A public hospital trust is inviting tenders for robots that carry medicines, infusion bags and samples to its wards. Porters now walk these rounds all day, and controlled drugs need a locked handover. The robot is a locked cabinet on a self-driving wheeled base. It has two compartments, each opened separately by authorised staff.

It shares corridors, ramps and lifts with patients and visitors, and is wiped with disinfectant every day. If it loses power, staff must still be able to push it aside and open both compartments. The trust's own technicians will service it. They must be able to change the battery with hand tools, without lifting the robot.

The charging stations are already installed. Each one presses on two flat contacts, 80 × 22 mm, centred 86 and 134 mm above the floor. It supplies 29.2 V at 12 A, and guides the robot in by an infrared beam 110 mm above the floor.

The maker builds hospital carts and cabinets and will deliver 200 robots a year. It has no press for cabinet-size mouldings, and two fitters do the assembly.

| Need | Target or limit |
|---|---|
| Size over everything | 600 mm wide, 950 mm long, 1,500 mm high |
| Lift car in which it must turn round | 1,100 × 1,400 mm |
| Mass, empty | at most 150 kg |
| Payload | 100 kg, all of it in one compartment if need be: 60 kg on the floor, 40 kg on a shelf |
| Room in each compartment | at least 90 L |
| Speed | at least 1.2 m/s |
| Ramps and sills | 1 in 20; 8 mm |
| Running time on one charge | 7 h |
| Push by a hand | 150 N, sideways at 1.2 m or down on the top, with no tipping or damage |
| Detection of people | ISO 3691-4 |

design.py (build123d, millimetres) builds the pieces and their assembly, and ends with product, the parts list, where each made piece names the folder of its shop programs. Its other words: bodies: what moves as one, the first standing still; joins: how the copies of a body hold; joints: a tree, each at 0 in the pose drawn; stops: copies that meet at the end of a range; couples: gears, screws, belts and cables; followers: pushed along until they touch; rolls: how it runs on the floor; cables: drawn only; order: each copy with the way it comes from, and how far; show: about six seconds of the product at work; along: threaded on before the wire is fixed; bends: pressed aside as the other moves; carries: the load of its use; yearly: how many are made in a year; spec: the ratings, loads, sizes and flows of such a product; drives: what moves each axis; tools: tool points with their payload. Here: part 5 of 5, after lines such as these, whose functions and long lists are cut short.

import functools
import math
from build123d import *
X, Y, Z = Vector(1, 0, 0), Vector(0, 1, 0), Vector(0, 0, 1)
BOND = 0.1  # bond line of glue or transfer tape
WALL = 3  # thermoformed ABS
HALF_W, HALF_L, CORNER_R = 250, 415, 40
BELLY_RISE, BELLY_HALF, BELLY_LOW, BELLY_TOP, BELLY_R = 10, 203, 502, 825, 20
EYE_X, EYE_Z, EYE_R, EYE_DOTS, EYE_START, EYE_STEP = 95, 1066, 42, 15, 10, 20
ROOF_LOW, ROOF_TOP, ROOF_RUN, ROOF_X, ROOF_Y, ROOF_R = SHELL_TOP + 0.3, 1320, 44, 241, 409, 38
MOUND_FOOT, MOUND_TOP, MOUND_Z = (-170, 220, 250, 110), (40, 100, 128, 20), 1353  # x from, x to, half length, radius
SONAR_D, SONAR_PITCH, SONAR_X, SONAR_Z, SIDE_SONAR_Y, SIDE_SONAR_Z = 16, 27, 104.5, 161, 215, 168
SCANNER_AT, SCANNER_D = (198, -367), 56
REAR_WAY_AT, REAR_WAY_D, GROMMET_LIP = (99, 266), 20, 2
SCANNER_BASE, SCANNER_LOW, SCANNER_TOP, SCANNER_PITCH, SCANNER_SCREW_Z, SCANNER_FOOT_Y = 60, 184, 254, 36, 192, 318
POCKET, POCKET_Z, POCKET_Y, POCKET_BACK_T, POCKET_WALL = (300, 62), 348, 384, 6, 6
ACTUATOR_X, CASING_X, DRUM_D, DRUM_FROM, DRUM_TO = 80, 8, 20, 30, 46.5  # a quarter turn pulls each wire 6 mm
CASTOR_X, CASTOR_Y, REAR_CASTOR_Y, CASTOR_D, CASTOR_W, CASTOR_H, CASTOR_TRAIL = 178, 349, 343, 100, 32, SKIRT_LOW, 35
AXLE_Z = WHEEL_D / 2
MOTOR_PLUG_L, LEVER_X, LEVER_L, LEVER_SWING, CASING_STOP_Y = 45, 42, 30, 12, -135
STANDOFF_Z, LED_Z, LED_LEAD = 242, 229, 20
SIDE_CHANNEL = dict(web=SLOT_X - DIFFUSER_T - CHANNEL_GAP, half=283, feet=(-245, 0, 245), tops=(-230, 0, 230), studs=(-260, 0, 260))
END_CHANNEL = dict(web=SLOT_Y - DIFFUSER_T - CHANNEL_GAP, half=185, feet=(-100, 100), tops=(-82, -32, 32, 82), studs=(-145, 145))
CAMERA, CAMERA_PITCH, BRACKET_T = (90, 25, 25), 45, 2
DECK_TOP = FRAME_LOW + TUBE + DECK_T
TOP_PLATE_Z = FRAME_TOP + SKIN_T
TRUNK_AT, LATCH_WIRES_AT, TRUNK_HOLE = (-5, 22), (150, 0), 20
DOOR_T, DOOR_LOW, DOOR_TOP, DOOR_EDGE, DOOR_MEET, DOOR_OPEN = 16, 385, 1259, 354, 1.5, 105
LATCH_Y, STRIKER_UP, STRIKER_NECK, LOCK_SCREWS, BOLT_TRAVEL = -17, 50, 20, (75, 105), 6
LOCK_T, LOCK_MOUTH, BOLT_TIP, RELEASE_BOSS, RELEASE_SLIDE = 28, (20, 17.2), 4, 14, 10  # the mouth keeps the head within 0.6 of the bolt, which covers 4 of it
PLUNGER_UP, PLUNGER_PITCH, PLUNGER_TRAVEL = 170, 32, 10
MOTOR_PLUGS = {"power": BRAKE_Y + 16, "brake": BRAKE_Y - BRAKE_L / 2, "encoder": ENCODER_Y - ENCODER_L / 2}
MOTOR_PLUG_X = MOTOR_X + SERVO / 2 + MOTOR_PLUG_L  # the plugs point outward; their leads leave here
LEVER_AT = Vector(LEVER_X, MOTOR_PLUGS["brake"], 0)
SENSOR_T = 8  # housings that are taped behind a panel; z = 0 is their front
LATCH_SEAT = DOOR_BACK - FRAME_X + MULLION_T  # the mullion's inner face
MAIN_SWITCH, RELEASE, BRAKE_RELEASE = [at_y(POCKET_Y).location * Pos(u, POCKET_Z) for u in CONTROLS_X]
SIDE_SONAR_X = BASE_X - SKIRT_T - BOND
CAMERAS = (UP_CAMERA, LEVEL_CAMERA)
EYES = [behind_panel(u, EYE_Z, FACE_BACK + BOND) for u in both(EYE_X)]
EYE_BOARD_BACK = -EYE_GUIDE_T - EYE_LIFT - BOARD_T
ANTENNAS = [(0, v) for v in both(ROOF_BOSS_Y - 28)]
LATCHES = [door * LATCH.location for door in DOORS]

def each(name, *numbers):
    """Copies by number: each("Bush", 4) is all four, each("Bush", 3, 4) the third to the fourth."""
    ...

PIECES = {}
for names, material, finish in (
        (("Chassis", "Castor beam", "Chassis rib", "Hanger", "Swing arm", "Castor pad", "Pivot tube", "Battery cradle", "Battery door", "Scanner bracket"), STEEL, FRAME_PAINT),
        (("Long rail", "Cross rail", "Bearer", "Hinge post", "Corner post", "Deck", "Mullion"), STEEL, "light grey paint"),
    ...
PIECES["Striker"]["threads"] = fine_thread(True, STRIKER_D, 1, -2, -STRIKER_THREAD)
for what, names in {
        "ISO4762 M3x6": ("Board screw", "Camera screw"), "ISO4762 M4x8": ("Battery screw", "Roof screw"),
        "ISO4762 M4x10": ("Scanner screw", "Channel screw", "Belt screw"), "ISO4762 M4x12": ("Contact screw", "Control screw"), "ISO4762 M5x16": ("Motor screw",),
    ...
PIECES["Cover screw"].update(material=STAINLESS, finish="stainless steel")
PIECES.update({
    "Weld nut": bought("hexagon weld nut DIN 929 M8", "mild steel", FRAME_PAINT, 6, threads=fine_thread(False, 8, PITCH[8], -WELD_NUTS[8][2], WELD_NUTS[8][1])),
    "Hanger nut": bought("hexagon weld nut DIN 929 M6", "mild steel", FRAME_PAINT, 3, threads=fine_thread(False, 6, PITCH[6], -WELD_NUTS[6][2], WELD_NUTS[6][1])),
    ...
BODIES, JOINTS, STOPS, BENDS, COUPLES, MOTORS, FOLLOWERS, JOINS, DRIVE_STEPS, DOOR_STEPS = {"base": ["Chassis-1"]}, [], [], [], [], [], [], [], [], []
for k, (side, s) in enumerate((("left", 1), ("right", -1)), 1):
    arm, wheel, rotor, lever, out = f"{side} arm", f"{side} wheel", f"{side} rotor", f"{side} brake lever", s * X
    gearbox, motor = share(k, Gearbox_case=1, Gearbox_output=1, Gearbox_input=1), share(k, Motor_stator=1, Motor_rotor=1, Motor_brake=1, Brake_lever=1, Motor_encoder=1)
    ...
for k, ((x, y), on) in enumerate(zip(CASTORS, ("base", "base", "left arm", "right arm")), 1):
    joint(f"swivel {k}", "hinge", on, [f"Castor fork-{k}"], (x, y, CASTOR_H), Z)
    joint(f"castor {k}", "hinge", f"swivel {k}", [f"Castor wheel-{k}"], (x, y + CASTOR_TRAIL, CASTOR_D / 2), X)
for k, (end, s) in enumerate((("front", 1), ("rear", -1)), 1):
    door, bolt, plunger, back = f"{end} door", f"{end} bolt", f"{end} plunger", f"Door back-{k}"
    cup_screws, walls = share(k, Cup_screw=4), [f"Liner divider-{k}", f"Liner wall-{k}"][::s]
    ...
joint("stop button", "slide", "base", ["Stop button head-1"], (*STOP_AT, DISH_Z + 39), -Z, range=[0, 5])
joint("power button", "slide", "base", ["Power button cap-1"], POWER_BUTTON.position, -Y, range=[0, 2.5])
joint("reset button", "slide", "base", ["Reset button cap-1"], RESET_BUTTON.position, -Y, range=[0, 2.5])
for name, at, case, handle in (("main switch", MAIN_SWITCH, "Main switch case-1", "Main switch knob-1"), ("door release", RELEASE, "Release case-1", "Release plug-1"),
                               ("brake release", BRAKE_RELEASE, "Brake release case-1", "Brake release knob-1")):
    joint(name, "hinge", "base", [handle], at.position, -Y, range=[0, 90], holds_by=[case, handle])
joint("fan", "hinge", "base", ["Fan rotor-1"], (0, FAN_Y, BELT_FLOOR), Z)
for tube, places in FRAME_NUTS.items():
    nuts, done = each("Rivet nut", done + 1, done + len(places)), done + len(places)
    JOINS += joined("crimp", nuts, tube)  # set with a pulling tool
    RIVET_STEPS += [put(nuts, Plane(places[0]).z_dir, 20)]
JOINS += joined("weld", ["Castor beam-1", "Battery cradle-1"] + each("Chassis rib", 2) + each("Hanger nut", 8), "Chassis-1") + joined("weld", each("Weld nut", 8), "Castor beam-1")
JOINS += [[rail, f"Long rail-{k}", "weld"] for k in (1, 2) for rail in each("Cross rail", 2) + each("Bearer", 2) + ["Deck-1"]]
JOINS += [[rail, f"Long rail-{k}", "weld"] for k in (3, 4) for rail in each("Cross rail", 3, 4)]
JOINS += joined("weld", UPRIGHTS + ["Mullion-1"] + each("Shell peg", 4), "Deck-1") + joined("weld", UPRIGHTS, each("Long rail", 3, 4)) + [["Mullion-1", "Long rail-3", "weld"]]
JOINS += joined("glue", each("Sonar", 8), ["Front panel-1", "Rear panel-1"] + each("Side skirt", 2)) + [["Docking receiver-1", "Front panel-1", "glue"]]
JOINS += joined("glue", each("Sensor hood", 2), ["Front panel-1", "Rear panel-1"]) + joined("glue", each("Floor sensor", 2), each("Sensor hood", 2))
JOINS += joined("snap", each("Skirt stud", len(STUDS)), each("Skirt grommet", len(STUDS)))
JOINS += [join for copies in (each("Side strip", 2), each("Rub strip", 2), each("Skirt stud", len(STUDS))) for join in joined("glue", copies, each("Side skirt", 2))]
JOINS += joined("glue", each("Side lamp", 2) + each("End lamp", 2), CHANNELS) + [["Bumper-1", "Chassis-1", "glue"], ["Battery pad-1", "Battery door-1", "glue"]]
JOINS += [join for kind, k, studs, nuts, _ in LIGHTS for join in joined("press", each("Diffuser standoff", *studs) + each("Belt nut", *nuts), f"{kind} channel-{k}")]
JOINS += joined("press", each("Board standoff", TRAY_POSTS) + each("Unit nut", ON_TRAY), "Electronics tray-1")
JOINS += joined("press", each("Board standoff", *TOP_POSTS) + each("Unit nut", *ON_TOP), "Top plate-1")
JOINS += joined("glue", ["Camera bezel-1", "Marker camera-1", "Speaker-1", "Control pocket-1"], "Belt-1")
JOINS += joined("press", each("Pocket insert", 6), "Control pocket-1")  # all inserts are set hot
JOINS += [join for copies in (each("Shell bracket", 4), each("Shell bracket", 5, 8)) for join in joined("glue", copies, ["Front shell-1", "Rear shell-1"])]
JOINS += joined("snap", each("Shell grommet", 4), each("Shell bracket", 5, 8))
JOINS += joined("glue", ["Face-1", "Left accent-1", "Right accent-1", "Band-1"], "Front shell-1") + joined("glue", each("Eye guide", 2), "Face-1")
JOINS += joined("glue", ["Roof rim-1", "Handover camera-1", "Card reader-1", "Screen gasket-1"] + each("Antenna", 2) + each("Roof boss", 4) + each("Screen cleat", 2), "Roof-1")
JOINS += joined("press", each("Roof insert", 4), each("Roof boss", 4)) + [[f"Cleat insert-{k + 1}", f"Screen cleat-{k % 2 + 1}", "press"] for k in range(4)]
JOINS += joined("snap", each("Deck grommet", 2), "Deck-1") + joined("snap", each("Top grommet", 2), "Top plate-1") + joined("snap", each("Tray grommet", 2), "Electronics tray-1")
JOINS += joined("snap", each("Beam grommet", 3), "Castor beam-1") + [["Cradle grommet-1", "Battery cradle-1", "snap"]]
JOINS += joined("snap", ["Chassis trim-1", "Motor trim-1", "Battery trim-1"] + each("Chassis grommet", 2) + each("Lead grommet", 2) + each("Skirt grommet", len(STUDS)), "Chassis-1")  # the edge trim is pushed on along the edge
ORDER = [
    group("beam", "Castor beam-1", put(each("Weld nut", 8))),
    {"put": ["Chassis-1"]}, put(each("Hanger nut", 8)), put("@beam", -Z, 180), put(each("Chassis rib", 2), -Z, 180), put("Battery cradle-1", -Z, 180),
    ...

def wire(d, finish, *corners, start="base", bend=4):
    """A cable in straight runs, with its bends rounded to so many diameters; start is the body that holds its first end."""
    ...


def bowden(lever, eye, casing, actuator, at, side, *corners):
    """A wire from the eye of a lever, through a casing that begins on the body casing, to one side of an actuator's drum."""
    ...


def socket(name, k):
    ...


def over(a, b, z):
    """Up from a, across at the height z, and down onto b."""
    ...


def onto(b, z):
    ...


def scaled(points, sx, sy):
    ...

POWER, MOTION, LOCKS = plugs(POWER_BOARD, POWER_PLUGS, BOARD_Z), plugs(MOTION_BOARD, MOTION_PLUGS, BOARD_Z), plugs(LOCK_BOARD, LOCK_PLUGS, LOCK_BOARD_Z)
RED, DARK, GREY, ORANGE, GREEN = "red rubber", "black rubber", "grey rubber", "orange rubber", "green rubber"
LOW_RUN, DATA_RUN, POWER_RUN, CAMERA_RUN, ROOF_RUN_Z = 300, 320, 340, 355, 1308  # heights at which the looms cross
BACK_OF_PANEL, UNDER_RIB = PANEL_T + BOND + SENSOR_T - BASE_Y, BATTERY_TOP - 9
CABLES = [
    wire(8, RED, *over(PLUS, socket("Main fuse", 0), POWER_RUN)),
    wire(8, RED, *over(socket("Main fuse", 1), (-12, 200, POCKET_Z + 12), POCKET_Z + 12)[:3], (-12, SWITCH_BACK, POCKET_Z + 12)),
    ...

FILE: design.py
for k, (side, s) in enumerate((("left", 1), ("right", -1))):
    for kind, d, finish, riser, first in (("power", 8, ORANGE, (8, -122), 4), ("brake", 4, DARK, (16, -134), 2), ("encoder", 6, GREEN, (7, -142), 0)):
        y, bow, across = MOTOR_PLUGS[kind], MOTOR_PLUG_X + 36, 180  # the loop takes up the motor's rise and fall
        loop = scaled([(MOTOR_PLUG_X, y, AXLE_Z), (bow, y, AXLE_Z), (bow, y, across), (*riser, across), (*riser, DATA_RUN + 5 * k)], s, 1)
        CABLES += [wire(d, finish, *loop, *onto(socket("Servo drive", first + k), DATA_RUN + 5 * k), start=f"{side} arm")]
    x = s * (LEVER_X - LEVER_L)
    CABLES += [bowden(f"{side} brake lever", (x, LEVER_AT.Y, AXLE_Z), f"{side} arm", "brake release", BRAKE_RELEASE, s, (x, CASING_STOP_Y, AXLE_Z), (x, 8, AXLE_Z), (x, 8, POCKET_Z + 22),
                      (s * CASING_X - ACTUATOR_X, 140, POCKET_Z + 22), (s * CASING_X - ACTUATOR_X, 240, POCKET_Z))]
    edge, scan = SCANNER_AT[0] - SCANNER_BASE / 2, SCANNER_SCREW_Z + 4
    for y, x, back, z, finish, end in ((-372, 114, -262, 172, ORANGE, socket("Safety relay", 3 + k)), (-356, 104, -274, 164, GREEN, socket("Computer", 2 + k))):
        if s > 0:
            lead = [(edge, y, scan), (x, y, scan), (x, -326, z), (x, back, z), (x - 40, back, z), (x - 40, back, DATA_RUN)]
        else:
            x, back = -REAR_WAY_AT[0] + (109 - x) / 2, REAR_WAY_AT[1] - 2
            lead = [(-edge, -y, scan), (x, -y, scan), (x, 326, UNDER_RIB), (x, back, UNDER_RIB), (x, back, DATA_RUN)]
        CABLES += [wire(5, finish, *lead, *onto(end, DATA_RUN))]
    for lead in ([(SIDE_CHANNEL["web"], SIDE_CHANNEL["half"] - LED_LEAD, LED_Z), (156, SIDE_CHANNEL["half"] - LED_LEAD, LED_Z), (138, 228, 256), (138, 228, LOW_RUN + 12)],
                 [(END_CHANNEL["half"] - LED_LEAD, -END_CHANNEL["web"], LED_Z), (END_CHANNEL["half"] - LED_LEAD, -280, LED_Z), (138, -234, 256), (138, -234, LOW_RUN + 12)]):
        CABLES += [wire(3, DARK, *scaled(lead, s, s), *onto(MOTION["lights"], LOW_RUN + 12))]
    side_sonar, (x, y) = SIDE_SONAR_X - SENSOR_T, REAR_WAY_AT
    for bus, lead in (("front sonars", [(SONAR_X, BACK_OF_PANEL, SONAR_Z), (SONAR_X, -378, SONAR_Z), (112, -340, 157), (112, -270, 157), (84, -270, 157), (84, -270, LOW_RUN)]),
                      ("front sonars", [(side_sonar, -SIDE_SONAR_Y, SIDE_SONAR_Z), (205, -SIDE_SONAR_Y, SIDE_SONAR_Z), (205, -263, 180), (88, -263, 180), (88, -263, LOW_RUN)]),
                      ("rear sonars", [(SONAR_X, -BACK_OF_PANEL, SONAR_Z), (SONAR_X, 378, SONAR_Z), (x - 2, 340, UNDER_RIB - 6), (x - 2, y + 4, UNDER_RIB - 6), (x - 2, y + 4, LOW_RUN)]),
                      ("rear sonars", [(side_sonar, SIDE_SONAR_Y, SIDE_SONAR_Z), (205, SIDE_SONAR_Y, SIDE_SONAR_Z), (190, SIDE_SONAR_Y, 194), (x, SIDE_SONAR_Y, 194), (x, y, 188), (x, y, LOW_RUN)])):
        CABLES += [wire(3, GREY, *scaled(lead, s, 1), *onto(MOTION[bus], LOW_RUN))]
    back = CAMERAS[k] * Pos(-s * CAMERA[0] / 2, 0, -17)
    CABLES += [wire(4, GREY, back.position, back.position - s * 26 * X, (-s * 90, -310, CAMERA_RUN), *onto(socket("Computer", 4 + k), CAMERA_RUN))]
    for kind, up, depth, hole in (("lock", LOCK_SCREWS[1], LOCK_T, (3, -3 * s)), ("door", PLUNGER_UP, 30, (-3, -3 * s))):
        x, y, end = LATCH_WIRES_AT[0] + hole[0], LATCH_WIRES_AT[1] + hole[1], (LATCHES[k] * Pos(0, -up, LATCH_SEAT + depth)).position
        CABLES += [wire(3.5, GREY, *over(LOCKS[f"{kind} {k + 1}"], (0, 0, 0), 1300)[:2], (x, y, 1284), (x, y, end.Z), end)]
    slide, stop = [(LATCHES[k] * Pos(0, -LOCK_SCREWS[0], LATCH_SEAT + LOCK_T + z)).position for z in ((RELEASE_SLIDE - BOLT_TRAVEL) / 2, RELEASE_BOSS)]
    x, y = LATCH_WIRES_AT[0], LATCH_WIRES_AT[1] - 3 * s
    CABLES += [bowden(("front release", "rear release")[k], slide, "base", "door release", RELEASE, s, stop, (x - 8, stop.Y, stop.Z), (x - 8, stop.Y, 600), (x, y, 500), (x, y, CAMERA_RUN + 5),
                      (ACTUATOR_X + s * CASING_X, 200, POCKET_Z))]
    eye, gap = (EYES[k] * Pos(0, 0, EYE_BOARD_BACK)).position, TOP_PLATE_Z + 2.7
    CABLES += [wire(3.5, DARK, *over(LOCKS[f"eye {k + 1}"], (eye.X, -280, 0), 1303)[:3], (eye.X, -335, gap), (eye.X, -377, gap), (eye.X, -377, EYE_Z), eye)]
    CABLES += [wire(2, DARK, *over(socket("Radio", 1 + k), (ANTENNAS[k][0] - 30, ANTENNAS[k][1], ROOF_TOP - WALL - BOND - 1.5), 1301))]

product = {
    "name": "Hospital delivery robot",
    "yearly": 200,
    "pieces": PIECES,
    "bodies": BODIES,
    "joins": JOINS,
    "joints": JOINTS,
    "stops": STOPS,
    "bends": BENDS,
    "couples": COUPLES,
    "followers": FOLLOWERS,
    "drives": MOTORS,
    "rolls": {"along": [0, -1, 0], "wheels": [["left wheel", "Tyre-1"], ["right wheel", "Tyre-2"]] + [[f"castor {k}", f"Castor wheel-{k}"] for k in (1, 2, 3, 4)]},
    "tools": [{"on": "Deck-1", "at": [0, 0, DECK_TOP], "payload_kg": 100}],
    "carries": [{"on": each("Hatch cover", 2), "newtons": 600}, {"on": each("Shelf", 2), "newtons": 400}],

    # Battery rail, 25.6 V, 60 A and 120 A for 10 s: battery, socket, main fuse, main switch; from there the contactor (drives, 16 mm2) and the power board (all else, 6 mm2).
    # Drive rail, 25.6 V, 40 A and 100 A for 3 s, behind the contactor: servo drive, which keeps to those limits; it has a motor, a brake and an encoder cable to each motor, and CAN to the motion board.
    # The power board charges the drive's capacitors through a resistor, so the contactor closes with no surge.
    # Fused rails of the power board, 25.6 V, behind its switching transistor: computer 5 A, converter 5 A, motion board 3 A, safety relay 5 A; this passes it on to the scanners,
    # the floor sensors, and the servo drive's logic and brakes. The power button turns the transistor on; the motion board holds it, and lets go at a second push or under 22 V.
    # Charge rail, 29.2 V, 12 A: contacts, relay and fuse on the power board, battery. The dock also feeds the motion board through a diode, so it closes the relay on a flat battery too.
    # Cabinet rail, 12 V, 8 A: converter, trunk, lock board; from there both locks, both eyes, the screen computer, screen and radio.
    # Sensor rail, 5 V, 1 A, from the motion board: sonars and inertial sensor on RS-485, docking receiver. It also switches lamps and fan.
    # The battery's charge gauge answers on the same RS-485 bus, through the socket's signal pins (A, B and their ground); under 20 % the robot goes to its dock.
    # Stop circuit: the stop button (trunk), bumper, scanners, floor sensors and the brake release's switch go to the safety relay. It has the drive ramp down at 2 m/s2, in reverse at 0.2 m/s2 from at most 0.1 m/s, watches
    # both encoders, then sets safe torque off and lets the brakes fall in. The stop button, or a ramp that fails, also drops the contactor; its mirror contact must have opened,
    # and the reset button be pushed, before the robot starts again. The scanners' fields grow with the speed, and the robot doesn't drive while a door is open.
    # A forward start must stay well under 0.9 m/s2 on the level and 0.37 m/s2 up a ramp, or the nose may lift.
    # Without power, the latching knob lifts both brakes and the key frees both doors, each by two Bowden cables.
    # Data: scanners and screen computer by Ethernet, cameras, speaker and card reader by USB, the lock board to the screen computer by RS-485, in its supply lead.
    # Most plugs, the lugs and the ties that hold the looms are left out
    "cables": CABLES,
    "order": ORDER,
    "show": [  # sped up: the robot itself reverses at no more than 0.1 m/s
        {"light": True, "seconds": 0.3},
        {"move": {"roll": 800}, "seconds": 1.6},
        {"move": {"front bolt": BOLT_TRAVEL, "rear bolt": BOLT_TRAVEL}, "seconds": 0.4},
        {"move": {"front door": DOOR_OPEN, "rear door": DOOR_OPEN}, "seconds": 1.3},
        {"move": {"front door": 0, "rear door": 0}, "seconds": 1.1},
        {"move": {"front bolt": 0, "rear bolt": 0}, "seconds": 0.4},
        {"move": {"roll": 700, **{f"swivel {k}": 180 for k in (1, 2, 3, 4)}}, "seconds": 0.6},
        {"move": {"roll": 200}, "seconds": 1},
    ],
    "spec": {"size": [2 * HALF_W, HALF_L + BELLY_RISE + REAR_CASTOR_Y + CASTOR_TRAIL + CASTOR_D / 2, MOUND_Z], "grams": 125000, "volts": 25.6, "run_hours": 7},
}
